Garment finishers sort pressed goods by colour at the end of a press, dryer or inspection table. An operator now lifts each long garment off by both ends, lays it on the right pile and carries full piles away. The work is slow, tiring, and creases the cloth.

They need a garment stacking gantry with a four-shelf trolley. It takes one spread garment at a time from the neighbouring station, lays it on the pile of its colour, keeps the pile low enough to store, and lets one person wheel four colours away.

The room is dry and full of lint, and works two shifts. The machine stands free; the floor may not be drilled. The line's own fence guards the working area. We expect to build 60 a year.

We are a special-machinery builder with machining, sheet-metal, welding, coating and assembly shops, and suppliers of castings, mouldings, printed parts, extrusions, gears and automation components.

| Need | Target or limit |
|---|---|
| Garment | up to 1 kg |
| Garment's ends at the station (given) | 1,200 mm apart, 1,100 mm above the floor |
| Pick-up centre to pile centre (given) | 900 mm |
| Each colour | 15 kg, pile 150 mm high |
| Pace | 10 s a garment; 45 s to change colour |
| Room, trolley in place, all travel included | 3,400 long, 2,050 deep, 2,800 mm high |
| Mass with empty trolley | 450 kg |
| Supply | 230 V single phase, 1,600 W; air at 0.5 MPa |
| Finger gaps where storage and machine meet | 25 mm or more (ISO 13854) |
| Emergency stop or power loss | no raised part drops; machine doesn't tip |
| Works cost | 24,000 euros |

## Design

**1. What the garment asks for**

The cloth must be held at both ends, 1,200 mm apart, and moved 900 mm sideways. Four clamps share 1 kg, about 2.5 N each. A full store is 4 × 15 kg. At 10 s a garment the carriage should run at about 1 m/s, to leave time for gripping, laying down and pressing, while a colour change can be much slower. So there are two machines in one: a fast, light carriage above, and a slow lift that swaps trays below.

**2. Bring the tray out to the heads**

The heads could reach the tray inside the lift. They would then have to pass over the tube that ties the towers, whose top is at 1,595 mm. Raised clamp tips are at 1,360, so everything would rise by about 240. The head rods would go from 2,446 to 2,686, and 150 mm of hanging cloth would break the 2,800 limit. The tray therefore comes out under the heads.

A presser at a station of its own would need room for another tray, 550 wide, and the tray would have to shuttle there for each garment. It rides on the carriage instead.

**3. Two towers, one lift motor**

A tray is 1,250 long. On one tower, play between guide blocks 90 apart would show some 16 times over at the platform's far end. Two towers carry it at both ends.

- Towers are welded from 60 × 60 × 4 S235 tube. One takes 3.9 m at 7 kg/m, 27 kg. A 580 × 1,500 × 10 plate weighs 68 kg; two would take the machine from 375 to about 457 kg.
- Each tower has a size 25 rail on a pad milled after the tower is welded, because its distortion would otherwise reach the rail. The ties are welded later, so the pads must then be measured again.
- A 25 × 10 ball screw stands in each tower. The 750 W servo gives 2π × 2.4 / 0.010 = 1,500 N, about 1,300 after losses. The platform (estimated 37 kg), tray and garments need about 560 N.
- A toothed belt turns the second screw; a second servo and drive would cost more.
- Only the far rail places the platform. The cross members' near ends slide 2 mm each way on shoulder screws, so the rails don't fight.

**4. Twice 625 mm instead of once 1,250**

The tray moves 1,250 from shelf to stacking place. A cylinder with that stroke would be about 1,470 long and stick out of the lift. A 625 stroke used twice needs a body of 845. It draws the tray in by one rim, goes back, and pushes it on by the other. The forks stand 625 − 550 + 2 = 77 apart.

A 25 mm rodless cylinder gives 245 N. The guided hook cylinder lifts the rim 9 mm, which clears the shelf's lips by 5. Trays slide on HDPE strips, which need no grease that would catch lint.

**5. Overhung beams, feet run out beneath**

A leg under the beams' outer ends would stand in the neighbour's room. The 60 × 60 slotted beams overhang instead, the near one by 1,205 beyond its bearer. Two base legs put feet at x = 560, under the stacking place, 300 beyond the posts. Nothing is bolted to the floor.

A ball screw of 10 mm lead would need 6,000 rpm for 1 m/s, so a belt drives the carriage. The 400 W servo, 5:1 gearbox and 160 mm-a-turn pulley give 1.27 × 5 / 0.0255 = 249 N, about 240 after losses. The carriage is estimated at 44 kg: 5.5 m/s². At 1 m/s it holds 22 J; each shock absorber takes 50.

**6. Heads, clamps and presser**

The heads need only two stops, since the lift sets the pile's height. Air cylinders do that for less than two servo axes. A 32 mm bore with a 12 mm through rod gives 691 mm² × 0.5 = 345 N, against about 50 N of head. Two 20 mm rods, 280 apart, keep each head square.

Each gripper finger has 1.4 N m, so 1.4 / 0.088 = 16 N at the pad's middle. With friction of 0.6 on two faces that holds 19 N of cloth.

The presser must stop wherever the pile resists enough, so it has a servo: 0.64 × 5 / 0.0225 = 142 N at the rack. A sprung plunger feels the pile.

**7. Lint, mains and hands**

Pleated bellows close the towers above and below the platform. The far cabinet has filter mats and door seals.

Bought enclosures 210 deep on the towers' faces would make the machine 2 × (820 + 210 + 34) = 2,128 deep with their handles. Cabinets that use the room inside the towers keep it to 1,858. Mains gear is in the far tower and air in the near one, in front of panels that keep hands off the screws.

**8. Making 60 a year**

No piece earns a mould or die.

- Frame: sawn tube, MIG welded, powder coated.
- Beams, platform members, mast and trolley: sawn 6063 slotted profile; slot nuts replace most drilling.
- Cabinets and covers: laser-cut, folded sheet; louvres are turret-punched.
- Bearing blocks and pulley housings: milled 6061, with bored or reamed seats.
- Carriage plates: cut 6061, drilled and tapped in jigs.
- Bought: servos, gearboxes, screws, guides, cylinders, grippers, valves, bellows, cable chains and controls.

**9. Leads and tubes**

The traverse's and the presser's motor and encoder leads run along a top tube. One chain serves the carriage and a small one the mast. A coiled lead and tube behind the bellows serve the lift's valves.

**10. Assembly and service**

1. Weld the towers, mill the pads, join the towers, coat the frame.
2. Fit rails, screws, motor, link belt and platform.
3. Fit inner panels and the cabinets, which are built aside.
4. Fit bellows, runners and transfer.
5. Bolt on the beams, then the traverse drive and belt.
6. Set the carriage, with the presser's mast and drive, on its blocks; add the presser's arm and plate, and the heads.
7. Lay leads and tubes; build and dock the trolley.

The bellows peel off hook-and-loop tape. A jack screw tensions the traverse belt, and a back roller in a slot the lift's. Before service the air trapped under the heads and the hook must be let out; a vent for it has still to be chosen.

**11. Check against the brief**

| Target | Verdict |
|---|---|
| 1 kg garment | Met by calculation; slippery cloth to be tested |
| Ends 1,200 apart at 1,100 | Met: tips reach 1,090; clamps are set by hand only 15 each way, so other lengths don't fit |
| 900 carry | Met: 995 |
| 15 kg, 150 pile | Drive force met: lift 1,300 N against 560, transfer 245 against 0.3 × 20 × 9.81 = 59; tray sag and pressing to 150 to be tested. 224 free between tray and next rim |
| 10 s a garment | Met by calculation: 2.2 traverse + 3.6 heads + 0.2 clamps + 1.8 presser = 7.8 s, plus switching |
| 45 s colour change | Met by calculation: 8 × 2.5 transfer + 8 × 0.3 hook + 1,650 / 150 lift = 33.4, about 34 s with valve delays |
| Room | Met: 3,015 × 1,858 × 2,473, doors shut |
| 450 kg | Met: 375, estimated |
| Supply | Rated outputs 1,350 W + 240 W at 24 V = 1,590 W, over 1,600 with losses. At rated force and full speed the axes give only 1,300 × 0.15 + 240 × 1 + 142 × 0.5 = 506 W, 746 with the 24 V; input power to be tested. Air met: all cylinder forces here are at 0.5 MPa |
| 25 mm gaps | To be tested: 30 from lift to lips, whose screws are countersunk. Button heads, 4.4 high, would leave 25.6, and the trolley docks on rubber buffers: 0.6 of squeeze would use that up. As built they may give 30 − 25 = 5, to be measured with the latches shut. Missed at the dock: 15 between post and dock block, 1 beside its nose; a guard must keep fingers out |
| No raised part drops | Missed in one place: the platform's near side hangs on a screw that is braked only through its belt. Servo axes have brakes; pilot checks hold the heads, and the hook, which would settle 30 without one. The clamps lose their grip with the air, so a garment may fall |
| No tipping | To be tested: 22 J in the carriage against an estimated 79 J to tip |
| One person wheels four colours | Not shown: the push for a trolley with 60 kg of garments on 60 mm casters has to be worked out and tried |
| Two shifts | Not shown: the life of guides, belts, cylinders and chains in lint has to be worked out, then tested |
| 24,000 euros | Not costed: parts and shop hours must be priced before release; served by one lift motor, air heads and tool-free processes |

A quick stop within 30 mm, with the carriage fully out, could lift the left feet about 2 mm. The traverse drive's quick stop is therefore set to the usual 5.5 m/s², over 91 mm. It takes 1 / 5.5 = 0.18 s, and the safety relay waits 0.3 before it cuts the drives' torque. The feet must still be watched in a test, also when the carriage overruns into a shock absorber, 40 beyond its travel; that takes what the quick stop leaves, at most 22 J of its 50.

One risk must go. The near screw is braked only through its belt, and a broken belt would drop that side of the platform: it needs a power-off brake of its own, and a sensor that sets both brakes when the belt breaks. If the near side bears the whole load, the brake must hold at least 560 × 0.010 / 2π = 0.9 N m. Its seat on the screw's free upper end, its lead, the way to sense the break, and how far that side drops before the brake grips have to be worked out.

Still open: the beams' sag at full reach has to be worked out and measured; if it makes the clamps miss the cloth, the beams need a deeper section. The machine relies on the line's fence, which the brief provides.

To the buyer: the model that follows still lacks the near screw's brake and belt sensor, the dock's finger guard, and the vent for the trapped air. They guard people, so they hold up the release.

design.py (build123d, millimetres) builds the pieces and their assembly, and ends with product, the parts list, where each made piece names the folder of its shop programs. Its other words: bodies: what moves as one, the first standing still; joins: how the copies of a body hold; joints: a tree, each at 0 in the pose drawn; couples: gears, screws, belts and cables; cables: drawn only; order: each copy with the way it comes from, and how far; show: about six seconds of the product at work; slings: cloth or cord fast to two bodies; carries: the load of its use; yearly: how many are made in a year; spec: the ratings, loads, sizes and flows of such a product; drives: what moves each axis; tools: tool points with their payload. Part 1 of 5:

FILE: design.py
"""Garment stacking gantry: a tray lift between two towers, two pinch heads and a presser on a carriage, and a four-shelf trolley."""

import math
from collections import defaultdict
from contextlib import contextmanager
from functools import cache

from build123d import *


X, Y, Z = Vector(1, 0, 0), Vector(0, 1, 0), Vector(0, 0, 1)
NEAR, FAR = -1, 1
SIDES = (NEAR, FAR)

# Metric threads, coarse but for M20 x 1.5, and ISO 273 clearance holes
PITCH = {3: 0.5, 4: 0.7, 5: 0.8, 6: 1, 8: 1.25, 10: 1.5, 16: 2, 20: 1.5}
CORE = {3: 2.5, 4: 3.3, 5: 4.2, 6: 5, 8: 6.8, 10: 8.5, 16: 14, 20: 18.5}
CLEAR = {3: 3.4, 4: 4.5, 5: 5.5, 6: 6.6, 8: 9, 10: 11}
LEAD_IN = 0.5
WASHER, THICK_WASHER = 1.6, 3
PLUG_GRIP = 0.1
RIVET_NUT = {4: (6.1, 10), 5: (7.1, 12), 6: (9.1, 15), 8: (11.1, 17)}  # hole and length
CLINCH_NUT = {4: (5.4, 7.9), 5: (6.4, 8.7)}  # hole and body

# Slotted profile of the 30 series, slot 8
CELL, CELL_R = 30, 2
SLOT = [(4.1, 0), (4.1, 2.2), (8.25, 2.2), (8.25, 5), (4.25, 9)]  # half width and depth
BRACKET, BRACKET_W, BRACKET_T, BRACKET_HOLE = 35, 28, 4, 22

# Welded frame
TUBE, TUBE_WALL, TUBE_R = 60, 4, 6
HEAD_WAY = {6: 12, 8: 15}
POST_X, POST_Y = 260, 790
FRAME_Z0, FRAME_Z1 = 95, 1595
BASE_Z, TOP_Z = FRAME_Z0 + TUBE / 2, FRAME_Z1 - TUBE / 2
RUNG_Z = (BASE_Z, 1210)
BAY_X, BAY_Y = POST_X - TUBE / 2, POST_Y - TUBE / 2
FOOT_PLATE, FOOT_PLATE_T = 72, 20
LEG_Y, LEG_FOOT_X = 400, 560  # the base runs on under the stacking place and the beams
LEG_X = (POST_X + TUBE / 2, LEG_FOOT_X + FOOT_PLATE / 2)
BEARER_X = (-290, 640)
BEARER_BOLTS = (-40, 170, 600)
BRIDGE_Y, BRIDGE_L = 615, 570

# Cabinets
CAB_W, CAB_D, CAB_FRONT = 640, 100, 895
CAB_BEVEL, CAB_BEVEL_ANGLE = 40, 20
CAB_LIP, LIP_NOTCH = 29, (9, 100)  # the back lips close on the posts, and are notched for the foot plates
CAB_T, CAB_R = 1.5, 1.5
CAB_Z0, CAB_TOP = 50, {NEAR: 1685, FAR: 1750}
DOOR_W, DOOR_Z, DOOR_GAP, DOOR_D = 488, (292, 1448), 2.5, 19.5
DOOR_MID = sum(DOOR_Z) / 2
CAB_SEAM = DOOR_MID  # a ground weld, since the brake bends 1,250 at most
HINGE_X, HINGE_Z, HINGE_PIN = -(DOOR_W + DOOR_GAP) / 2, (DOOR_MID - 370, DOOR_MID + 370), 6
HINGE_HOLES = (14, 13)
HANDLE_X, HANDLE_Z, HANDLE_PITCH = 213, 879, 90
LATCH_X, LATCH_Z, LATCH_OPEN, DOOR_OPEN = 239, 952, 120, 170
LATCH_HOLES, KEEPER_HOLE, LATCH_PIVOT = (-20, -6), 16, (-30, 6.5)
LOUVRE, LOUVRE_PITCH, LOUVRES, LOUVRE_PANEL, LOUVRE_AT = (40, 10, 3.5), 20, 12, (60, 250), (-57, 235)
STRAP, STRAP_BOLT_X = (40, 8), 80
DOOR_STOP, DOOR_STOP_X, DOOR_STOP_Z = (20, 2, 100), 256, 700
CAM_LOCK_X, CAM_LOCK_FLATS, CAM, CAM_RAMP, CAM_TURN = 212, 20, (40, 19, 4), (5, 2), 90  # the far door opens only with a key
DOOR_SEAL, SEAL_WIPE = (10, 8), 0.5
FLOOR_Z, FILTER = 195, (60, 160, 10)
BUTTON_HOLE, BUTTON_Y = 22.5, -53  # 22 mm panel mounting to IEC 60947-5-1
STOP_Z, INLET_Z, NEAR_STOP_AT, RESET_X = 1330, 1150, (-80, 1640), -245
PANEL_Z, PANEL_CUT, PANEL_STUDS, PANEL_BUTTON_X = 1610, (192, 138), (105, 55), 190
BACK_Z = FRAME_Z1 + 3
GROMMET_X, GROMMET_Z, GROMMET = 202, 1564, (36, 30)
HOLDER_Y = (450, 230, -150, -450)

# Panels inside the cabinets
PAN_Y, PAN_T, PAN_D = 768, 2, 37
PAN_BOLTS_Z = (360, 760, 1140, 1300, 1500)
BACKPLATE_Z, AIR_PANEL_Z = [(z, RUNG_Z[1] - TUBE / 2 - 1) for z in (FLOOR_Z + 2, RUNG_Z[0] + TUBE / 2 + 1)]
PARTITION_Y, PARTITION_Z = 2 * POST_Y - PAN_Y, (RUNG_Z[1] + TUBE / 2, FRAME_Z1 - 1)  # with backplate, rung, hood and floor it shuts the mains gear off from the tower
HANG_X, HANG_Z, MOTOR_WAY, LOW_WAY = -100, 1280, (54, 1420), (0, 230)
NEAR_WAYS = [(-GROMMET_X, GROMMET_Z), (GROMMET_X, GROMMET_Z), (HANG_X, HANG_Z)]
PARTITION_WAYS = {NEAR: NEAR_WAYS, FAR: [*NEAR_WAYS, MOTOR_WAY]}
AIR_PANEL_NOTCH = (96, 194)  # round the lower bearing block and its screws
DIN_Z, DIN_L, DIN_HOLE = (1040, 860, 400), 400, 190
SERVO_AXES, DRIVES_AT, DRIVE_HOLE = ("Lift", "Traverse", "Presser"), ((-140, 640), (0, 640), (140, 640)), 82
EARTH_AT = (170, 490)
EARTH_X, EARTH_Z = -200, {"frame": 260, "shell": 220, "door": 400}
AIR_UNIT_AT, AIR_UNIT_HOLE = (0, 1000), 50

# Profile guides: rail width, height, screw, counterbore and its depth; block width, length, height and hole pattern
GUIDE = {15: (15, 15, 4, 7.5, 5.3, 34, 61, 28, (26, 26)),
         20: (20, 17.5, 5, 9.5, 8.5, 44, 78, 30, (36, 32)),
         25: (23, 22, 6, 11, 9, 48, 84, 36, (35, 35))}
RAIL_PITCH, RAIL_END = 60, 20
STOP_L, STOP_W = 20, 22

# Limit switches trip on a steel flag, before the buffers meet
FLAG, FLAG_T, FLAG_HOLES = (43, 30, 55), 2, (35, 6)
SENSOR_H, SENSOR_GRIP, SENSOR_EYE, SENSOR_GAP, OVERRUN = 16, 9, 14, 2, 5
EYE_GRIP, EYE_H = 12, 12

# Tray lift
LIFT_STROKE, SCREW_LEAD = 900, 10
PAD, PAD_Z = (30, 20), (175, 1355)
PAD_BAR, PAD_SHOULDER = 25, 3  # the rail's face and its datum shoulder are milled from this bar once the tower is welded, and masked for the paint
PAD_Y = BAY_Y - PAD[1]
LIFT_RAIL_Z = (208, 1328)
LIFT_BLOCK_Z = (260, 350)
SCREW_X, SCREW_Y = 160, 735
SEAT = (124, -27, 70, 30)  # bearing block: width, from and to along y, thickness
SEAT_Z = [z + TUBE / 2 for z in RUNG_Z]
SEAT_BORE, SEAT_DEPTH, SEAT_HOLE = 40, 24, 34  # 6203 and 7203 bearings, 17 x 40 x 12
SEAT_BOLT_X, CAP_HOLES, PILLAR_AT = 40, (26, 18), (52, 18)
CAP, PILLAR, MOTOR_PLATE = (70, 52, 4), (14, 75), (124, 84, 10)
MOTOR_Z = SEAT_Z[1] + SEAT[3] + PILLAR[1] + MOTOR_PLATE[2]
END_FLOAT = 3  # under the lower bearing, for the frame's tolerance and the screw's growth
FLOATING_Z = SEAT_Z[0] + SEAT[3] - SEAT_DEPTH + END_FLOAT
SCREW_KEY, SERVO_KEY = (5, 20, 3), (6, 22, 3.5)  # DIN 6885: width, length and depth in the shaft
KEY_PLAY = 0.3
NUT_Z, NUT_BRACKET, NUT_BORE, NUT_HOLES = 229, (84, 24, 50), 40, (18, 18)  # SFU2510 flange nut
NUT_BOLTS = (31, (13, 37))
LIFT_FLAG = Vector(POST_X - PAD[0] / 2 - SENSOR_H - SENSOR_GAP, 742, NUT_Z + NUT_BRACKET[2])
LIFT_SENSOR_Z = [LIFT_FLAG.Z + FLAG_T + trip - SENSOR_EYE for trip in (-FLAG[2] - OVERRUN, LIFT_STROKE + OVERRUN)]
LINK_Z, LINK_D, LINK_W, LINK_HUB, BELT_T = 135, 37, 15, (-10, 18), 2
GUARD, GUARD_L, GUARD_SHIFT = (100, 40, 3), 1412, 5  # it lies toward the roller, which needs the room
COVER, COVER_T, COVER_Z, COVER_BOLTS = (104, BAY_Y - 4, 42), 1.5, 111, (-280, 280)
ROLLER_D, ROLLER_PUSH, ROLLER_Y = 40, 22, 690
ROLLER_SLOT = (11, 31)  # from the screws' line; the roller is pushed along it until the belt is taut, and clamped
ROLLER_X = LINK_D / 2 + BELT_T + ROLLER_D / 2 - ROLLER_PUSH

# Bellows and their plates
BELLOWS_X, BELLOWS_Y = 311, (657, 793)  # folded up, the pleats clear the rail pads and the lift motor
BELLOWS_PLATE_T, CHEEK_Y, STRIP_Y, STRIP_X = 3, 715, (655, 703.5), 293
CHEEK_X = BELLOWS_X + BELLOWS_PLATE_T
CHEEK_SPACER = CHEEK_X - POST_X - TUBE / 2
FIXED_CHEEK, FIXED_CHEEK_HOLE = 35, (772, 22)  # the lift comes no nearer than 37 to it, and 27 on its buffers: ISO 13854 asks 25 for a finger
LIFT_CHEEK, LIFT_CHEEK_HOLE, CHEEK_STRAP = 83.5, (760, 67.5), (20, 50, 5)
PLATE_HOLE_Y, FIXED_PLATES_Z = 698, (SEAT_Z[0], FRAME_Z1 - TUBE - BELLOWS_PLATE_T)
HOOD_Y, HOOD_T = (686, 820), 2

# Trays: pans with their rims down, which slide on four skids
TRAY, TRAY_T, SKID = (550, 1250, 26), 2, (25, 2)
TRAY_H = SKID[0] + TRAY_T
TRAY_SLOT, TRAY_SLOT_PITCH, TRAY_SLOTS = (66, 14), (82, 50), (6, 23)
INNER_Y, OUTER_Y = 175, TRAY[1] / 2 - 2 * TRAY_T - SKID[0] / 2
LIP_Y, LIP, RIM_NOTCH = {NEAR: 583, FAR: 563}, (12, 5, 5), (24, 11)  # a shelf's lips: width, height above the strips, thickness
WEAR, RAMP = (25, 8), 30

# Lift platform
LIFT_PLATE_X, LIFT_PLATE_Z, LIFT_PLATE_T = (-295, 385), (230, 392), 12
LIFT_PLATE_Y = PAD_Y - GUIDE[25][7] - LIFT_PLATE_T
CABLE_WAY, CABLE_WAY_Z = 30, 275
MEMBER_X, MEMBER_CELLS, MEMBER_TOP = (-205, 350), (1, 2), 290  # both stand two cells high
MEMBER_FLOAT, SHOULDER_D = 2, 10  # the near ends slide this far each way on shoulder screws, so that only the far rail places the platform
SHOULDER_L, MEMBER_L = LIFT_PLATE_T + 2 * MEMBER_FLOAT, 2 * LIFT_PLATE_Y - MEMBER_FLOAT
LIFT_END = -320  # more than a finger's 25 from all that the trolley carries
RUNNER_TOP, RUNNER_T, RUNNER_FOOT = 405, 3, 30
INNER_X, INNER_STRIP_X, INNER_WEAR = (-230, 790), (330, 790), (25, 30)
OUTER_X, FENCE, FENCE_PLAY = (LIFT_END, 450), 34, 2
FENCE_Y, FENCE_STRIP_Z = TRAY[1] / 2 + FENCE_PLAY + WEAR[1], RUNNER_TOP + 1 + WEAR[0] / 2
RUNNER_BOLTS_X = [x - (cells - 1) * CELL / 2 for x, cells in zip(MEMBER_X, MEMBER_CELLS)]
INNER_SCREWS, OUTER_SCREWS = (410, 590, 765), (-290, -250, 65, 380, 420)
CLIP, CLIP_T, CLIP_GAP = (60, 28, 10), 3, 5  # holds the tray down at the stacking place: length, reach and skirt below its screws

# Tray transfer
TRANSFER_STROKE, HOOK_STROKE = 625, 30
RODLESS_Y, RODLESS_X, RODLESS_LUG = 105, (LIFT_END, 525), 36
SLIDER_X, SLIDER_TOP, SLIDER_HOLES = 415, 344, (25, 15)
HOOK_CYLINDER, HOOK_TABLE, HOOK_CYLINDER_Z, HOOK_Z = (48, 112, 67.5), (44, 110, 10), 293, 382.5
HOOK_HOLES, HOOK_MOUNT, HOOK_PORT_Y = (12, 20), (21, (305, 327)), -46
HOOK_PLATE_W, HOOK_PLATE_Z, HOOK_PLATE_T = 70, (295, 366), 12
HOOK_BRACKET_T, HOOK_BRACKET_BOLTS = 20, 20
HOOK_BAR, HOOK_BAR_BOLTS = (40, 600, 12), 10
HOOK_T, HOOK_FOOT, HOOK_TOP = 10, 363, 395  # lowered, the forks pass 11 under a rim that sags 5
FORK_W, FORK_GAP, FORK_MOUTH, FORK_TAPER = 26, 6, 16, 6
RIM_LIFT, RIM_ROOM = 9, 5  # raised, the left forks lift the rim over the shelf's lips, and the floor of the right ones stays under it
LIFT_VALVES_Y, VALVE_HOLE = -300, 45

# Gantry
BEAM, BEAM_Y = 60, 260
BEAM_Z0 = FRAME_Z1 + TUBE
BEAM_Z, BEAM_Z1 = BEAM_Z0 + BEAM / 2, BEAM_Z0 + BEAM
BEAM_X = {NEAR: (-90, 1845), FAR: (-145, 1675)}
END_PLATE = (60, 84, 15)
RAIL_Y = BEAM_Y - CELL / 2
RAIL_X = {NEAR: (330, 1810), FAR: (290, 1650)}
BLOCK_X = {NEAR: (545, 810), FAR: (545, 650)}
TRAVERSE, HOME, FLAG_X = (-110, 890), -60, 630
TRAVERSE_SENSORS_X = [FLAG_X + i * FLAG[1] / 2 + trip - SENSOR_EYE for i, trip in ((-1, TRAVERSE[0] - OVERRUN), (-1, HOME), (1, TRAVERSE[1] + OVERRUN))]
PULLEY_X, PULLEY_D, PULLEY_W, PULLEY_TEETH, BELT_W, BELT_Y = (200, 1755), 49, 21, 16, 16, -208  # AT10 belt
BELT_PITCH = 10
HOUSING_X, HOUSING_FOOT, HOUSING_GAP, HOUSING_WEB, HOUSING_BOLTS = (-85, 33), -33, 36, 12, (-73, -46)
AXLE_D, AXLE_PLAY, AXLE_SPACER = 12, 0.01, (17, 4)  # 6001 bearings, 12 x 28 x 8
BELT_BLOCK_X, BELT_BLOCK, BELT_SCREWS = 630, (80, 38), (30, 12.5)
NIP_BLOCK, NIP_GAP, JACK_Z, JACK_L = (25, 40, 44), 4, 38.5, 35
RUN_OUT = 40  # from the end of the travel to a shock absorber, which takes what a quick stop leaves of an overrun
ABSORBER, ABSORBER_Y = (20, 73, 15, 6), -168  # thread, body, stroke and cap
STOP_BLOCK, STOP_BLOCK_BOLTS = (50, 40, 78), 17
STRIKER_X, STRIKER, STRIKER_BOLTS = 615, (90, 70, 12), (-33, 0, 33)
GAP_EYE = Vector(-335, 75, 1641)  # looks down between trolley and lift to the floor, midway between two rows of a tray's slots
STALK_X, STALK, STALK_FOOT, STALK_BOLTS = (-347, -232), (12, 4), (40, 28), ((-265, -243), 18)
STALK_Y = GAP_EYE.Y - EYE_H - STALK[1]

# Servos and gearboxes: flange, pilot, bolt circle, screw, shaft and its length
SERVO = {60: (60, 50, 70, 5, 14, 30), 80: (80, 70, 90, 6, 19, 35)}
LIFT_MOTOR, TRAVERSE_MOTOR, PRESSER_MOTOR = (80, 175), (60, 155), (60, 125)  # flange and length
GEARBOX_FACE = {60: (40, 3, 52, 14, (4, 35)), 70: (52, 5, 62, 16, (8, 36))}  # PLE60 and LP070: pilot and its height, bolt circle, shaft and its span
TRAVERSE_FRAME, PRESSER_FRAME = 70, 60  # the traverse gearbox's bearings carry the belt's pull
GEARBOX_L, GEARBOX_RATIO = 78, 5
PULLEY_BORE = GEARBOX_FACE[TRAVERSE_FRAME][3]

# Carriage
DECK_Z, DECK_T = BEAM_Z1 + GUIDE[20][7], 10
DECK_TOP = DECK_Z + DECK_T
DECK_X, DECK_Y, TONGUE = (505, 1055), 310, (1172, 70)
SIDE_T, SIDE_BRACKETS_X = 10, (540, 690, 860)
SIDE_OUTLINE = [(500, 1790), (500, 1690), (560, 1690), (560, 1598), (820, 1598), (820, 1622), (985, 1622), (985, 1690), (1055, 1690), (1055, 1790)]
SIDE_Y = DECK_Y + SIDE_T
VALVES_X, TUBE_WAY, TUBE_WAY_SIZE = 690, (590, 1770), (50, 16)
SENSOR_ARM, SENSOR_ARM_AT, ARM_CAP = (20, 368), (965, 1640), (18, 1.5)
GARMENT_EYE_Y = 500

# Heads
HEAD_X, HEAD_Y, HEAD_STROKE = 670, 660, 270
ARM_X, ARM_L = 75, 382
HEAD_PLATE, HEAD_Z, ARM_BOLT_Y = (350, 70, 12), 1600, 22
CYLINDER, CYLINDER_L, CYLINDER_HOLES, CYLINDER_PILOT, CYLINDER_NOSE = 45, 374, 16.25, 30, 10  # ISO 15552, 32 x 280
TAIL_Z, SLEEVE_Z = 2446, (HEAD_Z + CYLINDER_L + CYLINDER_NOSE + HEAD_STROKE, 2392)
ROD_X, ROD_D, ROD_L, ROD_CHAMFER = 140, 20, 395, 1
BUSH_D, BUSH_HOLES = 32, 15.2  # LMK20
BAR, BAR_Z, TEE = (40, 12), 1560, (26, 16)
CLAMP_X, CLAMP_Y, CLAMP_SET = (515, 925), 600, 15  # on ears of the tool bars, inside the tray's ends; each can be set in or out
LEG, GRIPPER_HOLES = (30, 38, 30), 13
GRIPPER_Z = BAR_Z - LEG[2]
FINGER_Y, FINGER_Z, FINGER_OPEN = 12, 1459, 12
REED, REED_Z = (4, 6, 22), 1468
JAW, JAW_Z, JAW_Y, JAW_HOLES = (40, 85, 3), 1360, 8, (56, 76)
JAW_PAD = (36, 22, JAW_Y)

# Presser
MAST_X, MAST_Z, PRESSER_STROKE = 1050, (1550, 2470), 450
GUSSET_T, GUSSET_PITCH = 5, 100
GUSSET_HOLES = {"mast": [(0, 0), (0, GUSSET_PITCH)], "arm": [(-CELL, 0), (-CELL - GUSSET_PITCH, 0)]}
MAST_RAIL_Z, MAST_BLOCK_Z = (1750, 2390), (1800, 1875)
MODULE, PINION_TEETH, RACK, RACK_Z, RACK_HOLES = 1.5, 30, 15, (1800, 2400), (50, 175, 300, 425, 550)
RACK_X = MAST_X - CELL / 2
PINION_X, PINION_Z = RACK_X - RACK + MODULE - MODULE * PINION_TEETH / 2, 1830
GEAR_PLATE, GEAR_PLATE_Y, GEAR_PLATE_BOLTS = (-35, 32, 38, 12), 20, (-24, 4)  # left, right, above the axis, thickness
PINION_GUARD, PINION_GUARD_T, PINION_GUARD_Y = (-34, 31, 107, 37, 24), 1.5, -19  # rack side, free side, height, depth and foot
PINION_GUARD_BOLTS = [(-5, -14), (17, -14)]
GUIDE_PLATE, GUIDE_PLATE_BOLTS = (-20, 36, 155, 12), (-8, 25)
GUIDE_PLATE_Y = CELL / 2 + GUIDE[15][7]
PRESSER, PRESSER_T, PRESSER_Z, PRESSER_BOLTS = (480, 1080, 19), 2, 1528, (-180, 0, 180)
PRESSER_X, PRESSER_ARM_X = 710, 500
PRESSER_SPACER = (30, MAST_Z[0] - PRESSER_Z - PRESSER_T)
PUCK_AT, PUCK, PUCK_BOLTS = (190, -450), (46, 18), 35  # the pile pushes the plunger in flush with the plate
PUCK_PLACE = Vector(PRESSER_X + PUCK_AT[0], PUCK_AT[1], PRESSER_Z + PRESSER_T)

# Cable chains
CHAIN, CHAIN_Y, CHAIN_R, CHAIN_LOOP_X, CHAIN_ENDS = (36, 20), 90, 110, 428, (910, 1025)
CHAIN_BRACKET_X, CHAIN_BRACKET_Y, CHAIN_BRACKET_TOP, CHAIN_BRACKET_T = (895, 1015), (-90, -60, 112), 1905, 3
CHAIN_BRACKET_BOLTS, CHAIN_BAR_BOLTS = (912, 1000), (910, 955)
CHAIN_BAR, CHAIN_BAR_X = (40, 20, 2), (545, 1025)
CHAIN_Z = CHAIN_BRACKET_TOP + CHAIN_BAR[1] + CHAIN[1] / 2
CHAIN_HOLE = 15
TROUGH_X, TROUGH_T, TROUGH_BOLTS = (320, 980), 2, (360, 650, 940)
TROUGH_Z = CHAIN_Z - 2 * CHAIN_R - CHAIN[1] / 2
MAST_CHAIN, MAST_CHAIN_R, MAST_CHAIN_Z = (18, 14), 28, (2170, 2220, 1775)  # moving end, loop, fixed end
CHAIN_POST_X, CHAIN_POST = MAST_X + CELL / 2 + MAST_CHAIN[1] + 2 * MAST_CHAIN_R, (26, 465, 35, 5)

# Trolley
TROLLEY_X, TROLLEY_Y, TROLLEY_Z = (-915, -355), 665, (105, 1590)
TROLLEY_MID, TROLLEY_W = sum(TROLLEY_X) / 2, TROLLEY_X[1] - TROLLEY_X[0]
END_RAIL_Z, LONG_RAIL_Z, CROSS_RAIL_Y = (155, 1540), (300, 1540), 225
SHELF_Z = [475 + 250 * k for k in range(4)]  # the tops of the wear strips
SHELF_X, SHELF_Y = (TROLLEY_MID - TRAY[0] / 2, TROLLEY_X[1]), TROLLEY_Y - 1.5 * CELL
SHELF_SCREWS = (-880, -640, -400)
SIDE_GUIDE, SIDE_GUIDE_Z, SIDE_GUIDE_SCREW = (20, 8), 12, TROLLEY_W / 2 - 1.5 * CELL  # like the lift's fences it leaves a tray 2 a side, and its ramps catch one that is 10 off
CASTER_PLATE_T, WHEEL_D, CASTER_TRAIL = 10, 60, 24
STUD_X = -778
TRAY_STOP = (12, 3)  # height above the strips and thickness
DOCK_Y, DOCK_H, DOCK_BOLTS, DOCK_NOSE = (556, TROLLEY_Y), 20, (567, 589), (45, 602, 634)
BUFFER, BUFFER_Y = (20, 15), 647
DOCK_SHOULDER = TROLLEY_X[1] + BUFFER[1]
DOCK_LATCH_X, DOCK_LATCH_OPEN = DOCK_SHOULDER - LATCH_HOLES[1], 95
DOCK_KEEPER_HOLE = DOCK_LATCH_X - TROLLEY_X[1] + CELL / 2
DOCK_SENSOR_AT = (-357, 611)
DOCK_KEY = (50, 20)
HOOK_PITCH = TRANSFER_STROKE - TRAY[0] + TRAY_T
HOOK_X = TROLLEY_MID + TRAY[0] / 2 - TRAY_T / 2 + TRANSFER_STROKE + HOOK_PITCH / 2


# ---------------------------------------------------------------- features that many pieces share

def at(x=0, y=0, z=0, up=Z, along=None):
    """A place whose z points up and whose x points along."""
    return Location(Plane((x, y, z), x_dir=along or (Y if abs(up.X) > 0.9 else X), z_dir=up))


def mid(span):
    return (span[0] + span[1]) / 2


def long(span):
    return span[1] - span[0]


def square(a, b, z=0):
    """Four points at plus and minus a and b."""
    return [(i * a, j * b, z) for i in (-1, 1) for j in (-1, 1)]


def bolt_circle(d, z=0):
    return square(*[d / 2 * math.cos(math.radians(45))] * 2, z)


def block(x0, x1, y0, y1, z0, z1, mode=Mode.ADD):
    with Locations(((x0 + x1) / 2, (y0 + y1) / 2, (z0 + z1) / 2)):
        Box(abs(x1 - x0), abs(y1 - y0), abs(z1 - z0), mode=mode)


def boss(d, length, points=((0, 0, 0),), up=Z, mode=Mode.ADD):
    with Locations(*[at(*p, up=up) for p in points]):
        Cylinder(d / 2, length, align=(Align.CENTER, Align.CENTER, Align.MIN), mode=mode)


def drill(d, depth, points, up=Z):
    """Holes that enter a face which looks up. One of a thread's major diameter is tapped."""
    with Locations(*[at(*p, up=up) for p in points]):
        Hole(d / 2, depth)


def tap(size, depth, points, up=Z):
    """Blind threads, drilled four pitches deeper."""
    drill(size, depth, points, up)
    drill(CORE[size], depth + 4 * PITCH[size], points, up)


def sink(d, mouth, depth, points, up=Z):
    with Locations(*[at(*p, up=up) for p in points]):
        CounterSinkHole(d / 2, mouth / 2, depth, 90)


def rivet_holes(size, wall, points, up=Z):
    drill(RIVET_NUT[size][0], wall, points, up)


def clinch_holes(size, sheet, points, up=Z):
    drill(CLINCH_NUT[size][0], sheet, points, up)


def seat(d, depth, points, up=Z):
    """A bored H7 seat with its lead-in."""
    sink(d, d + 2 * LEAD_IN, depth, points, up)


def outline(points, radius=0):
    with BuildSketch() as face:
        with BuildLine():
            Polyline(*points, close=True)
        make_face()
        if radius:
            fillet(face.vertices(), radius)
    return face.sketch


def rounded(w, h, r, x=0, y=0):
    with BuildSketch() as face, Locations((x, y)):
        RectangleRounded(w, h, r)
    return face.sketch


def hexagon(across_flats):
    with BuildSketch() as face:
        RegularPolygon(across_flats / 2, 6, major_radius=False)
    return face.sketch


def slab(sketch, start, end, plane=Plane.XY, mode=Mode.ADD):
    """The sketch laid on the plane and extruded between two heights above it."""
    extrude(plane.offset(start) * sketch, end - start, dir=plane.z_dir, mode=mode)


def turned(points):
    """Revolves radii and heights about z."""
    revolve(Plane.XZ * outline(points), Axis.Z)


def bent(line, t, r):
    """The section of a bent sheet, which lies to the left of the line; r is the inside radius."""
    points = [Vector(*p) for p in line]
    ways = [(b - a).normalized() for a, b in zip(points, points[1:])]
    lefts = [Z.cross(way) for way in ways]
    mitres = [lefts[0], *((a + b) / (1 + a.dot(b)) for a, b in zip(lefts, lefts[1:])), lefts[-1]]
    other = [p + m * t for p, m in zip(points, mitres)]
    with BuildSketch() as face:
        with BuildLine():
            Polyline(*points, *other[::-1], close=True)
        make_face()
        for k in range(1, len(points) - 1):
            outer, inner = (points[k], other[k]) if ways[k - 1].cross(ways[k]).Z > 0 else (other[k], points[k])
            fillet(face.vertices().sort_by_distance(inner)[0], r)
            fillet(face.vertices().sort_by_distance(outer)[0], r + t)
    return face.sketch


def channel(width, height, t, r):
    return bent([(-width / 2, height), (-width / 2, 0), (width / 2, 0), (width / 2, height)], t, r)


def pan(width, length, height, t, r, short=0):
    """A sheet on z = 0 with its four edges folded up; they may stop short of the corners."""
    slab(channel(width, height, t, r), -length / 2 + r + t + short, length / 2 - r - t - short, Plane.XZ)
    slab(channel(length, height, t, r), -width / 2 + r + t + short, width / 2 - r - t - short, Plane.YZ)


@cache
def tube_section(w=TUBE, h=TUBE, wall=TUBE_WALL, r=TUBE_R):
    with BuildSketch() as face:
        if r:
            RectangleRounded(w, h, r)
            RectangleRounded(w - 2 * wall, h - 2 * wall, r - wall, mode=Mode.SUBTRACT)
        else:
            Rectangle(w, h)
            Rectangle(w - 2 * wall, h - 2 * wall, mode=Mode.SUBTRACT)
    return face.sketch


def cores(nx, ny):
    return [(CELL * (i - (nx - 1) / 2), CELL * (j - (ny - 1) / 2)) for i in range(nx) for j in range(ny)]


@cache
def profile_section(nx=1, ny=1):
    """Slotted profile of nx by ny cells; each core takes M8."""
    slot = [*((-w, -d) for w, d in SLOT), *((w, -d) for w, d in SLOT[::-1])]
    arm = [(9, -4.5), (9, 4.5), (4.5, 9), (4.5, 12.5), (-4.5, 12.5), (-4.5, 9), (-9, 4.5), (-9, -4.5)]
    with BuildSketch() as face:
        RectangleRounded(nx * CELL, ny * CELL, CELL_R)
        for angle, across, deep in ((0, nx, ny), (90, ny, nx), (180, nx, ny), (270, ny, nx)):
            for u, _ in cores(across, 1):
                add(Rot(0, 0, angle) * Pos(u, deep * CELL / 2) * outline(slot), mode=Mode.SUBTRACT)
            if across == 2:
                add(Rot(0, 0, angle) * Pos(0, (deep - 1) * CELL / 2) * outline(arm), mode=Mode.SUBTRACT)
        if nx == ny == 2:
            Rectangle(18, 22, mode=Mode.SUBTRACT)
            Rectangle(22, 18, mode=Mode.SUBTRACT)
        with Locations(*cores(nx, ny)):
            Circle(CORE[8] / 2, mode=Mode.SUBTRACT)
    return face.sketch


def profile(length, nx=1, ny=1, tapped=()):
    """A length of profile along z about its middle; the cores are tapped M8 at the ends listed (-1, 1)."""
    slab(profile_section(nx, ny), -length / 2, length / 2)
    for end in tapped:
        drill(8, 25, [(x, y, end * length / 2) for x, y in cores(nx, ny)], Z * end)


def rail_holes(span):
    return range(span[0] + RAIL_END, span[1], RAIL_PITCH)


# ---------------------------------------------------------------- frame; tower pieces are drawn with +y outward

def wall_holes(size, points, up):
    """For screws that bear on the inside of the tube's wall which looks up; head and driver pass through the other wall."""
    drill(CLEAR[size], TUBE_WALL, [Vector(p) + up * TUBE / 2 for p in points], up)
    drill(HEAD_WAY[size], TUBE_WALL, [Vector(p) - up * TUBE / 2 for p in points], -up)


@cache
def make_post():
    with BuildPart() as post:
        slab(tube_section(), 0, FRAME_Z1 - FRAME_Z0)
        rivet_holes(6, TUBE_WALL, [(TUBE / 2, 0, z - FRAME_Z0) for z in PAN_BOLTS_Z], X)
        rivet_holes(5, TUBE_WALL, [(-TUBE / 2, j * (POST_Y - FIXED_CHEEK_HOLE[0]), z + FIXED_CHEEK_HOLE[1] - FRAME_Z0) for j in SIDES for z in FIXED_PLATES_Z], -X)
    return post.part


@cache
def make_rung():
    with BuildPart() as rung:
        slab(tube_section(), -BAY_X, BAY_X, Plane.YZ)
        for j in SIDES:  # turned over, it fits the other tower
            rivet_holes(8, TUBE_WALL, [(SCREW_X + i * SEAT_BOLT_X, 0, j * TUBE / 2) for i in SIDES], Z * j)
        wall_holes(8, [(i * STRAP_BOLT_X, 0, 0) for i in SIDES], Y)
    return rung.part


@cache
def make_base_tube():
    with BuildPart() as tube:
        slab(tube_section(), -BAY_Y, BAY_Y, Plane.ZX)
        rivet_holes(5, TUBE_WALL, [(0, s * PLATE_HOLE_Y, TUBE / 2) for s in SIDES])
        rivet_holes(6, TUBE_WALL, [(-TUBE / 2, s * y, 0) for s in SIDES for y in DOCK_BOLTS], -X)
    return tube.part


@cache
def make_top_tube():
    with BuildPart() as tube:
        slab(tube_section(), -BAY_Y, BAY_Y, Plane.ZX)
        rivet_holes(5, TUBE_WALL, [(0, s * PLATE_HOLE_Y, -TUBE / 2) for s in SIDES], -Z)
        rivet_holes(6, TUBE_WALL, [(0, s * CHEEK_Y, TUBE / 2) for s in SIDES])
        rivet_holes(5, TUBE_WALL, [(x + POST_X, STALK_Y + STALK_BOLTS[1], TUBE / 2) for x in STALK_BOLTS[0]])
        wall_holes(6, [(0, BRIDGE_Y, 0)], Z)
    return tube.part


@cache
def make_base_leg():
    with BuildPart() as leg:
        slab(tube_section(), *LEG_X, Plane.YZ)
        drill(18, TUBE_WALL, [(LEG_FOOT_X, 0, -TUBE / 2)], -Z)
    return leg.part


@cache
def make_bearer():
    with BuildPart() as bearer:
        slab(tube_section(), *BEARER_X, Plane.YZ)
        wall_holes(6, [(x, i * CELL / 2, 0) for x in BEARER_BOLTS for i in SIDES], Z)
    return bearer.part


@cache
def make_foot_plate():
    with BuildPart() as plate:
        slab(rounded(FOOT_PLATE, FOOT_PLATE, 8), 0, FOOT_PLATE_T)
        drill(16, FOOT_PLATE_T, [(0, 0, FOOT_PLATE_T)])
    return plate.part


@cache
def make_rail_pad():
    with BuildPart() as pad:
        block(-PAD[0] / 2, PAD[0] / 2, -PAD_SHOULDER, PAD[1], 0, long(PAD_Z))
        block(-PAD[0] / 2, GUIDE[25][0] / 2, -PAD_SHOULDER, 0, 0, long(PAD_Z), Mode.SUBTRACT)
        heights = [z - PAD_Z[0] for z in rail_holes(LIFT_RAIL_Z)]
        drill(6, PAD[1], [(0, 0, z) for z in heights], -Y)
        drill(5, PAD[1], [(0, 0, z + i * STOP_L / 2 - PAD_Z[0]) for i, z in zip(SIDES, LIFT_RAIL_Z)], -Y)
        tap(5, 12, [(-PAD[0] / 2, PAD[1] / 2, z - PAD_Z[0]) for z in LIFT_SENSOR_Z], -X)
    return pad.part


@cache
def make_sensor_bridge():
    with BuildPart() as bridge:
        profile(BRIDGE_L, 1, 2)
    return bridge.part


# ---------------------------------------------------------------- cabinets; the front face is y = 0

CAB_BEVEL_D = CAB_BEVEL * math.tan(math.radians(CAB_BEVEL_ANGLE))
CAB_HALF = [(CAB_W / 2 - CAB_LIP, -CAB_D), (CAB_W / 2, -CAB_D), (CAB_W / 2, -CAB_BEVEL_D), (CAB_W / 2 - CAB_BEVEL, 0)]
CAB_LINE = [*CAB_HALF, *((-x, y) for x, y in CAB_HALF[::-1])]
OPENING_X, OPENING_Z = DOOR_W / 2 + DOOR_GAP, (DOOR_Z[0] - DOOR_GAP, DOOR_Z[1] + DOOR_GAP)


def hinge_holes(leaf, heights=HINGE_Z):
    """Leaf -1 lies on the jamb and leaf 1 on the door."""
    return [(HINGE_X + leaf * HINGE_HOLES[0], 0, z + j * HINGE_HOLES[1]) for z in heights for j in SIDES]


def shell(z0, z1):
    slab(bent(CAB_LINE, CAB_T, CAB_R), z0, z1)
    block(-OPENING_X, OPENING_X, -2 * CAB_T, CAB_T, *OPENING_Z, Mode.SUBTRACT)
    drill(CLEAR[5], CAB_T, hinge_holes(-1, [z for z in HINGE_Z if z0 < z < z1]), Y)


def louvre_hood():
    length, width, height = LOUVRE
    with BuildPart() as hood:
        slab(outline([(-width / 2, 0), (width / 2, 0), (-width / 2, height)]), -length / 2, length / 2, Plane.YZ)
        slab(outline([(-length / 2, 0), (length / 2, 0), (0, length / 2)]), -width, width, Plane.XZ, Mode.INTERSECT)
    return hood.part


@cache
def make_louvre_panel():
    """Welded flush into a side of the lower shell"""
    hood = louvre_hood()
    with BuildPart() as panel:
        block(-LOUVRE_PANEL[0] / 2, LOUVRE_PANEL[0] / 2, -LOUVRE_PANEL[1] / 2, LOUVRE_PANEL[1] / 2, 0, CAB_T)
        for z, mode in ((CAB_T, Mode.ADD), (0, Mode.SUBTRACT)):
            with Locations((0, 0, z)), GridLocations(1, LOUVRE_PITCH, 1, LOUVRES):
                add(hood, mode=mode)
    return panel.part


@cache
def make_lower_shell():
    (y, z), (width, height) = LOUVRE_AT, LOUVRE_PANEL
    with BuildPart() as part:
        shell(CAB_Z0, CAB_SEAM)
        block(-CAB_W, CAB_W, y - width / 2, y + width / 2, z - height / 2, z + height / 2, Mode.SUBTRACT)
        notch = CAB_W / 2 - CAB_LIP + LIP_NOTCH[0]
        block(-notch, notch, -CAB_D, CAB_T - CAB_D, CAB_Z0, LIP_NOTCH[1], Mode.SUBTRACT)
    return part.part


@cache
def make_near_upper_shell():
    with BuildPart() as part:
        shell(CAB_SEAM, CAB_TOP[NEAR] - CAB_T)
        drill(CLEAR[4], CAB_T, [(LATCH_X + KEEPER_HOLE, 0, LATCH_Z)], Y)
        drill(BUTTON_HOLE, CAB_T, [(-CAB_W / 2, BUTTON_Y, INLET_Z), (-CAB_W / 2, *NEAR_STOP_AT)], -X)
    return part.part


@cache
def make_far_upper_shell():
    with BuildPart() as part:
        shell(CAB_SEAM, CAB_TOP[FAR] - CAB_T)
        slab(rounded(*PANEL_CUT, 1, y=PANEL_Z), 0, CAB_T, Plane.XZ, Mode.SUBTRACT)
        drill(CLEAR[4], CAB_T, [(u, 0, PANEL_Z + v) for u, v, _ in square(*PANEL_STUDS)], Y)
        drill(BUTTON_HOLE, CAB_T, [(x, 0, PANEL_Z) for x in (RESET_X, -PANEL_BUTTON_X, PANEL_BUTTON_X)], Y)
        drill(BUTTON_HOLE, CAB_T, [(CAB_W / 2, BUTTON_Y, z) for z in (STOP_Z, INLET_Z)], X)
        drill(BUTTON_HOLE, CAB_T, [(-CAB_W / 2, BUTTON_Y, STOP_Z)], -X)
    return part.part


@cache
def make_cabinet_cap():
    with BuildPart() as cap:
        slab(outline([*CAB_LINE[1:-1]], CAB_R + CAB_T), 0, CAB_T)
    return cap.part


@cache
def make_cabinet_floor():
    """Fills the far shell, passes the posts and reaches under the backplate"""
    post, tongue = POST_Y + TUBE / 2 + 1 - CAB_FRONT, PAN_Y - 2 - CAB_FRONT
    with BuildPart() as floor:
        with BuildSketch():
            add(outline(CAB_LINE[1:-1], CAB_R + CAB_T))
            offset(amount=-CAB_T)
        extrude(amount=CAB_T)
        block(CAB_LIP - CAB_W / 2, CAB_W / 2 - CAB_LIP, -CAB_D, post, 0, CAB_T, Mode.SUBTRACT)
        block(1 - BAY_X, BAY_X - 1, tongue, post, 0, CAB_T)
    return floor.part


def back_sheet(s):
    """Closes the cabinet above the frame; its y is the height above the floor."""
    block(CAB_LIP - CAB_W / 2, CAB_W / 2 - CAB_LIP, BACK_Z, CAB_TOP[s] - CAB_T, 0, CAB_T)


@cache
def make_near_back_sheet():
    with BuildPart() as sheet:
        back_sheet(NEAR)
    return sheet.part


@cache
def make_far_back_sheet():
    with BuildPart() as sheet:
        back_sheet(FAR)
    return sheet.part


@cache
def make_strap():
    with BuildPart() as strap:
        block(CAB_T - CAB_W / 2, CAB_W / 2 - CAB_T, 0, STRAP[1], -STRAP[0] / 2, STRAP[0] / 2)
        drill(8, STRAP[1], [(i * STRAP_BOLT_X, 0, 0) for i in SIDES], -Y)
    return strap.part


@cache
def make_door_stop():
    leg, t, length = DOOR_STOP
    with BuildPart() as stop:
        slab(outline([(0, 0), (leg, 0), (leg, t), (t, t), (t, leg), (0, leg)]), -length / 2, length / 2)
    return stop.part


def door_pan():
    """Lies on its face; its y is the height from its middle."""
    pan(DOOR_W, long(DOOR_Z), DOOR_D, CAB_T, CAB_R)
    drill(CLEAR[5], CAB_T, [(x, z - DOOR_MID, CAB_T) for x, _, z in hinge_holes(1)])
    drill(CLEAR[6], CAB_T, [(HANDLE_X, HANDLE_Z + j * HANDLE_PITCH / 2 - DOOR_MID, CAB_T) for j in SIDES])


@cache
def make_door():
    with BuildPart() as door:
        door_pan()
        drill(CLEAR[4], CAB_T, [(LATCH_X + x, LATCH_Z - DOOR_MID, CAB_T) for x in LATCH_HOLES])
    return door.part


def with_flats(d, across):
    with BuildSketch() as face:
        Circle(d / 2)
        Rectangle(d, across, mode=Mode.INTERSECT)
    return face.sketch


@cache
def make_far_door():
    with BuildPart() as door:
        door_pan()
        slab(Pos(CAM_LOCK_X, DOOR_STOP_Z - DOOR_MID) * with_flats(BUTTON_HOLE, CAM_LOCK_FLATS + 0.2), 0, CAB_T, mode=Mode.SUBTRACT)
    return door.part


PANEL_HOLES = {NEAR: [(AIR_UNIT_AT[0] + i * AIR_UNIT_HOLE, AIR_UNIT_AT[1]) for i in SIDES],
               FAR: [*((i * DIN_HOLE, z) for z in DIN_Z for i in SIDES), *((x, z + j * DRIVE_HOLE) for x, z in DRIVES_AT for j in SIDES), EARTH_AT]}


def panel_bolts(span):
    return [z for z in PAN_BOLTS_Z if span[0] < z < span[1]]


def inner_panel(span):
    """A channel between the posts; its y is the height above the floor."""
    slab(channel(2 * BAY_X, PAN_D, PAN_T, PAN_T), -span[1], -span[0], Plane.XZ)
    drill(CLEAR[6], 2 * BAY_X, [(BAY_X, z, POST_Y - PAN_Y) for z in panel_bolts(span)], X)


@cache
def make_backplate():
    with BuildPart() as plate:
        inner_panel(BACKPLATE_Z)
        clinch_holes(4, PAN_T, [(*p, PAN_T) for p in PANEL_HOLES[FAR]])
        drill(GROMMET[0], PAN_T, [(*LOW_WAY, PAN_T)])
    return plate.part


@cache
def make_partition(s):
    with BuildPart() as plate:
        inner_panel(PARTITION_Z)
        drill(GROMMET[0], PAN_T, [(s * x, z, PAN_T) for x, z in PARTITION_WAYS[s]])
    return plate.part


@cache
def make_air_panel():
    """With the near partition it keeps a hand at the open door out of the lift"""
    x, z = AIR_PANEL_NOTCH
    with BuildPart() as plate:
        inner_panel(AIR_PANEL_Z)
        slab(rounded(2 * BAY_X, z, 3, x + BAY_X, z / 2), 0, PAN_D, mode=Mode.SUBTRACT)
        clinch_holes(4, PAN_T, [(*p, PAN_T) for p in PANEL_HOLES[NEAR]])
    return plate.part


@cache
def make_hood():
    """Closes the top of a tower; its apron hangs between the top tubes."""
    drop = TUBE - 2
    with BuildPart() as hood:
        slab(bent([(HOOD_Y[1], HOOD_T), (HOOD_Y[0], HOOD_T), (HOOD_Y[0], -drop)], HOOD_T, HOOD_T), 2 - BAY_X, BAY_X - 2, Plane.YZ)
        slab(rounded(2 * POST_X + TUBE, HOOD_Y[1] - PLATE_HOLE_Y, 3, y=(HOOD_Y[1] + PLATE_HOLE_Y) / 2), 0, HOOD_T)
        drill(CLEAR[6], HOOD_T, [(i * POST_X, CHEEK_Y, HOOD_T) for i in SIDES])
        drill(GROMMET[0], HOOD_T, [(i * GROMMET_X, HOOD_Y[0], GROMMET_Z - FRAME_Z1) for i in SIDES], -Y)
    return hood.part


def bellows_plate(cheek, hole):
    """A U round the tower with a cheek on each side; the hole is given by its y and its height."""
    t = BELLOWS_PLATE_T
    block(-BELLOWS_X, BELLOWS_X, STRIP_Y[0], BELLOWS_Y[1], 0, t)
    slab(channel(2 * (CHEEK_X + t), cheek, t, t), -BELLOWS_Y[1], -CHEEK_Y, Plane.XZ)
    slab(rounded(2 * STRIP_X, 200, 3, y=STRIP_Y[1] + 100), 0, t, mode=Mode.SUBTRACT)
    drill(CLEAR[5], t, [(i * x, PLATE_HOLE_Y, t) for i in SIDES for x in (POST_X, SCREW_X)])
    for i in SIDES:
        drill(CLEAR[5], t, [(i * (CHEEK_X + t), *hole)], X * i)


@cache
def make_bellows_plate():
    with BuildPart() as plate:
        bellows_plate(LIFT_CHEEK, LIFT_CHEEK_HOLE)
    return plate.part


def roller_slot(angle=0):
    with BuildSketch() as face:
        SlotCenterToCenter(long(ROLLER_SLOT), CLEAR[6], angle)
    return face.sketch


@cache
def make_bellows_head_plate():
    """It is the foot plate too; the far one of those holds the belt roller."""
    with BuildPart() as plate:
        bellows_plate(FIXED_CHEEK, FIXED_CHEEK_HOLE)
        slab(Pos(SCREW_X + mid(ROLLER_SLOT), ROLLER_Y) * roller_slot(), 0, BELLOWS_PLATE_T, mode=Mode.SUBTRACT)
    return plate.part


STRAP_HOLE = (LIFT_PLATE_Z[1] - LIFT_PLATE_Z[0]) / 2 + BELLOWS_PLATE_T - LIFT_CHEEK_HOLE[1]


@cache
def make_cheek_strap():
    """Joins the cheeks of the lift's two bellows plates into one closed side."""
    width, length, t = CHEEK_STRAP
    with BuildPart() as strap:
        block(-length / 2, length / 2, -width / 2, width / 2, -t, 0)
        drill(5, t, [(i * STRAP_HOLE, 0, 0) for i in SIDES])
    return strap.part


# ---------------------------------------------------------------- tray lift

@cache
def make_bearing_block():
    width, y0, y1, t = SEAT
    with BuildPart() as part:
        slab(rounded(width, y1 - y0, 4, y=(y0 + y1) / 2), 0, t)
        seat(SEAT_BORE, SEAT_DEPTH, [(0, 0, t)])
        drill(SEAT_HOLE, t, [(0, 0, t)])
        drill(CLEAR[8], t, [(i * SEAT_BOLT_X, POST_Y - SCREW_Y, t) for i in SIDES])
        tap(5, 12, square(*CAP_HOLES, t))
        tap(6, 17, square(*PILLAR_AT, t))
    return part.part


@cache
def make_bearing_cap():
    with BuildPart() as cap:
        slab(rounded(*CAP[:2], 6), 0, CAP[2])
        drill(SEAT_HOLE, CAP[2], [(0, 0, CAP[2])])
        drill(CLEAR[5], CAP[2], square(*CAP_HOLES, CAP[2]))
    return cap.part


def spacer(d, length, bore):
    r, c = d / 2, LEAD_IN
    turned([(bore / 2, 0), (r - c, 0), (r, c), (r, length - c), (r - c, length), (bore / 2, length)])


@cache
def make_motor_pillar():
    with BuildPart() as pillar:
        spacer(*PILLAR, CLEAR[6])
    return pillar.part


@cache
def make_motor_plate():
    t = MOTOR_PLATE[2]
    with BuildPart() as plate:
        slab(rounded(*MOTOR_PLATE[:2], 4), 0, t)
        seat(SERVO[80][1], t, [(0, 0, t)])  # pilot of an 80 mm servo flange
        drill(6, t, bolt_circle(SERVO[80][2], t))
        drill(CLEAR[6], t, square(*PILLAR_AT, t))
    return plate.part


def flag_holes(z=0):
    return [(-FLAG_HOLES[0], j * FLAG_HOLES[1], z) for j in SIDES]


@cache
def make_switch_flag():
    """Its blade hangs at x = 0."""
    leg, width, height = FLAG
    with BuildPart() as flag:
        slab(bent([(0, FLAG_T - height), (0, FLAG_T), (-leg, FLAG_T)], FLAG_T, FLAG_T), -width / 2, width / 2, Plane.XZ)
        drill(CLEAR[4], FLAG_T, flag_holes(FLAG_T))
    return flag.part


@cache
def make_nut_bracket():
    width, out, height = NUT_BRACKET
    back = LIFT_PLATE_Y + LIFT_PLATE_T - SCREW_Y
    with BuildPart() as bracket:
        slab(rounded(width, out - back, 3, y=(out + back) / 2), 0, height)
        seat(NUT_BORE, height, [(0, 0, 0)], -Z)
        tap(6, 15, square(*NUT_HOLES), -Z)
        tap(8, 20, [(i * NUT_BOLTS[0], back, z) for i in SIDES for z in NUT_BOLTS[1]], -Y)
        tap(4, 8, [LIFT_FLAG - Vector(SCREW_X, SCREW_Y, NUT_Z) + p for p in flag_holes()])
    return bracket.part


COVER_HOLES = [s * BAY_Y / 2 + y for s in SIDES for y in COVER_BOLTS]


@cache
def make_belt_guard():
    """Lies on its back along x."""
    width, height, t = GUARD
    with BuildPart() as guard:
        block(-GUARD_L / 2, GUARD_L / 2, -width / 2, width / 2, 0, height)
        block(-GUARD_L, GUARD_L, t - width / 2, width / 2 - t, t, height, Mode.SUBTRACT)
        clinch_holes(5, t, [(s * PLATE_HOLE_Y, -GUARD_SHIFT, 0) for s in SIDES], -Z)
        slab(Pos(ROLLER_Y, mid(ROLLER_SLOT) - GUARD_SHIFT) * roller_slot(90), 0, t, mode=Mode.SUBTRACT)
        clinch_holes(4, t, [(y, -width / 2, SEAT_Z[0] - LINK_Z) for y in COVER_HOLES], -Y)
    return guard.part


@cache
def make_belt_cover():
    """Two of them close the guard from below, and reach past the pulleys."""
    width, length, height = COVER
    with BuildPart() as cover:
        slab(channel(width, height, COVER_T, COVER_T), -length / 2, length / 2, Plane.XZ)
        drill(CLEAR[4], COVER_T, [(-width / 2, y, LINK_Z - COVER_Z) for y in COVER_BOLTS], -X)
    return cover.part

LIFT_PLATE_HOLES = {
    "block": [(POST_X + u, z + v) for z in LIFT_BLOCK_Z for u, v, _ in square(*[p / 2 for p in GUIDE[25][8]])],
    "nut": [(SCREW_X + i * NUT_BOLTS[0], NUT_Z + z) for i in SIDES for z in NUT_BOLTS[1]],
    "member": [(x + u, MEMBER_TOP - CELL + v) for x, cells in zip(MEMBER_X, MEMBER_CELLS) for u, v in cores(cells, 2)]}


@cache
def make_lift_plate():
    """Its y is the height above the floor, with the lift down."""
    t = LIFT_PLATE_T
    with BuildPart() as plate:
        slab(rounded(long(LIFT_PLATE_X), long(LIFT_PLATE_Z), 6, mid(LIFT_PLATE_X), mid(LIFT_PLATE_Z)), 0, t)
        drill(CLEAR[6], t, [(*p, t) for p in LIFT_PLATE_HOLES["block"]])
        drill(CLEAR[8], t, [(*p, t) for p in LIFT_PLATE_HOLES["nut"]])
        drill(SHOULDER_D + 0.2, t, [(*p, t) for p in LIFT_PLATE_HOLES["member"]])
        drill(CABLE_WAY, t, [(0, CABLE_WAY_Z, t)])
        for j, z in zip(SIDES, LIFT_PLATE_Z):
            tap(5, 12, [(i * POST_X, z, t / 2) for i in SIDES], Y * j)
    return plate.part


@cache
def make_left_member():
    with BuildPart() as member:
        profile(MEMBER_L, 2, 1, tapped=SIDES)
    return member.part


@cache
def make_right_member():
    with BuildPart() as member:
        profile(MEMBER_L, 2, 2, tapped=SIDES)
    return member.part


INNER_H, OUTER_H = (RUNNER_TOP - t - MEMBER_TOP for _, t in (INNER_WEAR, WEAR))
RUNNER_WEB = WEAR[0] / 2 + 2 * RUNNER_T
RUNNER_BOLT_Y = RUNNER_WEB + RUNNER_FOOT - 12


def runner(height, line, span, screws):
    """A Z section along x; the wear strip lies on y = 0 and the foot points to +y."""
    slab(bent([(RUNNER_WEB + RUNNER_FOOT, RUNNER_T), (RUNNER_WEB, RUNNER_T), (RUNNER_WEB, height), *line], RUNNER_T, RUNNER_T), *span, Plane.YZ)
    drill(CLEAR[6], RUNNER_T, [(x, RUNNER_BOLT_Y, RUNNER_T) for x in RUNNER_BOLTS_X])
    clinch_holes(5, RUNNER_T, [(x, 0, height) for x in screws])


@cache
def make_inner_runner():
    """Low enough for the hook bar to pass over it."""
    with BuildPart() as part:
        runner(INNER_H, [(-RUNNER_WEB, INNER_H)], INNER_X, INNER_SCREWS)
    return part.part


@cache
def make_outer_runner():
    fence = OUTER_Y - FENCE_Y
    with BuildPart() as part:
        runner(OUTER_H, [(fence, OUTER_H), (fence, OUTER_H + FENCE)], OUTER_X, OUTER_SCREWS)
        drill(CLEAR[5], RUNNER_T, [(x, fence, FENCE_STRIP_Z - MEMBER_TOP) for x in OUTER_SCREWS], Y)
    return part.part


def strip(section, span, screws, ramps=SIDES):
    """Lies along x on countersunk screws; the ends listed slope, to lead the tray on."""
    (x0, x1), (width, t) = span, section
    left, right = (t / math.tan(math.radians(RAMP)) * (i in ramps) for i in SIDES)
    slab(outline([(x0, 0), (x1, 0), (x1 - right, t), (x0 + left, t)]), -width / 2, width / 2, Plane.XZ)
    sink(CLEAR[5], 12.2, t, [(x, 0, t) for x in screws])


@cache
def make_inner_strip():
    with BuildPart() as part:
        strip(INNER_WEAR, INNER_STRIP_X, INNER_SCREWS, [-1])
    return part.part


@cache
def make_outer_strip():
    """One lies on each outer runner, and one lines its fence."""
    with BuildPart() as part:
        strip(WEAR, OUTER_X, OUTER_SCREWS)
    return part.part


CLIP_SCREWS = OUTER_SCREWS[-2:]


@cache
def make_tray_clip():
    """Its screws are at z = 0, and its skirt lies outside the fence at y = 0."""
    (length, reach, skirt), t = CLIP, CLIP_T
    top = RUNNER_TOP + TRAY_H + CLIP_GAP + t - FENCE_STRIP_Z
    with BuildPart() as clip:
        slab(bent([(t, -skirt), (t, top), (t - reach, top)], t, t), -length / 2, length / 2, Plane.YZ)
        drill(CLEAR[5], t, [(i * long(CLIP_SCREWS) / 2, t, 0) for i in SIDES], Y)
    return clip.part


HOOK_FACE = HOOK_X + HOOK_CYLINDER[0] / 2
HOOK_MOUNT_HOLES = [(j * HOOK_MOUNT[0], z) for j in SIDES for z in HOOK_MOUNT[1]]
HOOK_BRACKET_HOLES = [(j * HOOK_BRACKET_BOLTS, SLIDER_TOP + HOOK_BRACKET_T / 2) for j in SIDES]


@cache
def make_hook_bracket():
    """Reaches from the slider to the middle of the lift."""
    t, left, half = HOOK_BRACKET_T, HOOK_FACE + HOOK_PLATE_T, HOOK_PLATE_W / 2
    (x0, x1), (y0, y1) = ([centre + i * (hole + 10) for i in SIDES] for centre, hole in zip((SLIDER_X, RODLESS_Y), SLIDER_HOLES))
    with BuildPart() as bracket:
        slab(outline([(left, -half), (x0, -half), (x1, y0), (x1, y1), (x0, y1), (left, y0)], 3), 0, t)
        drill(CLEAR[5], t, [(SLIDER_X + u, RODLESS_Y + v, t) for u, v, _ in square(*SLIDER_HOLES)])
        tap(8, 26, [(left, y, t / 2) for y, _ in HOOK_BRACKET_HOLES], -X)
    return bracket.part


@cache
def make_hook_plate():
    """Its y is the height above the floor, with the lift down."""
    t = HOOK_PLATE_T
    with BuildPart() as plate:
        slab(rounded(HOOK_PLATE_W, long(HOOK_PLATE_Z), 3, y=mid(HOOK_PLATE_Z)), 0, t)
        drill(CLEAR[8], t, [(*p, t) for p in HOOK_MOUNT_HOLES])
        sink(CLEAR[8], 18, t, [(*p, t) for p in HOOK_BRACKET_HOLES])
    return plate.part


@cache
def make_hook_bar():
    width, length, t = HOOK_BAR
    with BuildPart() as bar:
        block(-width / 2, width / 2, -length / 2, length / 2, 0, t)
        sink(CLEAR[5], 12.2, t, square(*HOOK_HOLES, t))
        for s in SIDES:
            tap(6, 17, [(i * HOOK_BAR_BOLTS, s * length / 2, t / 2) for i in SIDES], Y * s)
    return bar.part


@cache
def make_hook():
    """Two forks: the left one takes a tray's right rim, the right one its left rim. Its y is the height above the floor, with lift and hook down."""
    rim, edge = RUNNER_TOP + TRAY_H - TRAY[2] - HOOK_STROKE, (HOOK_PITCH + FORK_W) / 2
    points = [(-edge, HOOK_FOOT), (edge, HOOK_FOOT), (edge, HOOK_TOP)]
    for x, floor in ((HOOK_PITCH / 2, rim - RIM_ROOM), (-HOOK_PITCH / 2, rim + RIM_LIFT)):
        half = [(FORK_MOUTH / 2, HOOK_TOP), (FORK_GAP / 2, HOOK_TOP - FORK_TAPER), (FORK_GAP / 2, floor)]
        points += [*((x + u, z) for u, z in half), *((x - u, z) for u, z in half[::-1])]
    with BuildPart() as hook:
        slab(outline([*points, (-edge, HOOK_TOP)], 1), 0, HOOK_T)
        drill(CLEAR[6], HOOK_T, [(i * HOOK_BAR_BOLTS, HOOK_Z + HOOK_BAR[2] / 2, HOOK_T) for i in SIDES])
    return hook.part


# ---------------------------------------------------------------- gantry

@cache
def make_near_beam():
    with BuildPart() as beam:
        profile(long(BEAM_X[NEAR]), 2, 2, tapped=[-1])
    return beam.part


@cache
def make_far_beam():
    with BuildPart() as beam:
        profile(long(BEAM_X[FAR]), 2, 2, tapped=[-1])
    return beam.part


END_PLATE_HOLES = cores(2, 2)[1:3]


@cache
def make_end_plate():
    width, height, t = END_PLATE
    with BuildPart() as plate:
        slab(rounded(width, height, 3, y=(height - BEAM) / 2), 0, t)
        sink(CLEAR[8], 18, t, [(*p, t) for p in END_PLATE_HOLES])
    return plate.part


@cache
def make_sensor_stalk():
    """Stands on the left top tube and reaches over the gap; its x is that of the machine."""
    (tip, root), (width, t), (length, foot), eye = STALK_X, STALK, STALK_FOOT, GAP_EYE.Z - FRAME_Z1
    with BuildPart() as stalk:
        slab(bent([(0, eye), (0, 0), (foot, 0)], t, t), root - length, root, Plane.YZ)
        slab(rounded(root - tip, width, 2, mid(STALK_X), eye), -t, 0, Plane.XZ)
        drill(CLEAR[5], t, [(x, STALK_BOLTS[1], t) for x in STALK_BOLTS[0]])
        drill(4, t, [(GAP_EYE.X, t, eye)], Y)
    return stalk.part


HOUSING_T = HOUSING_GAP + HOUSING_WEB
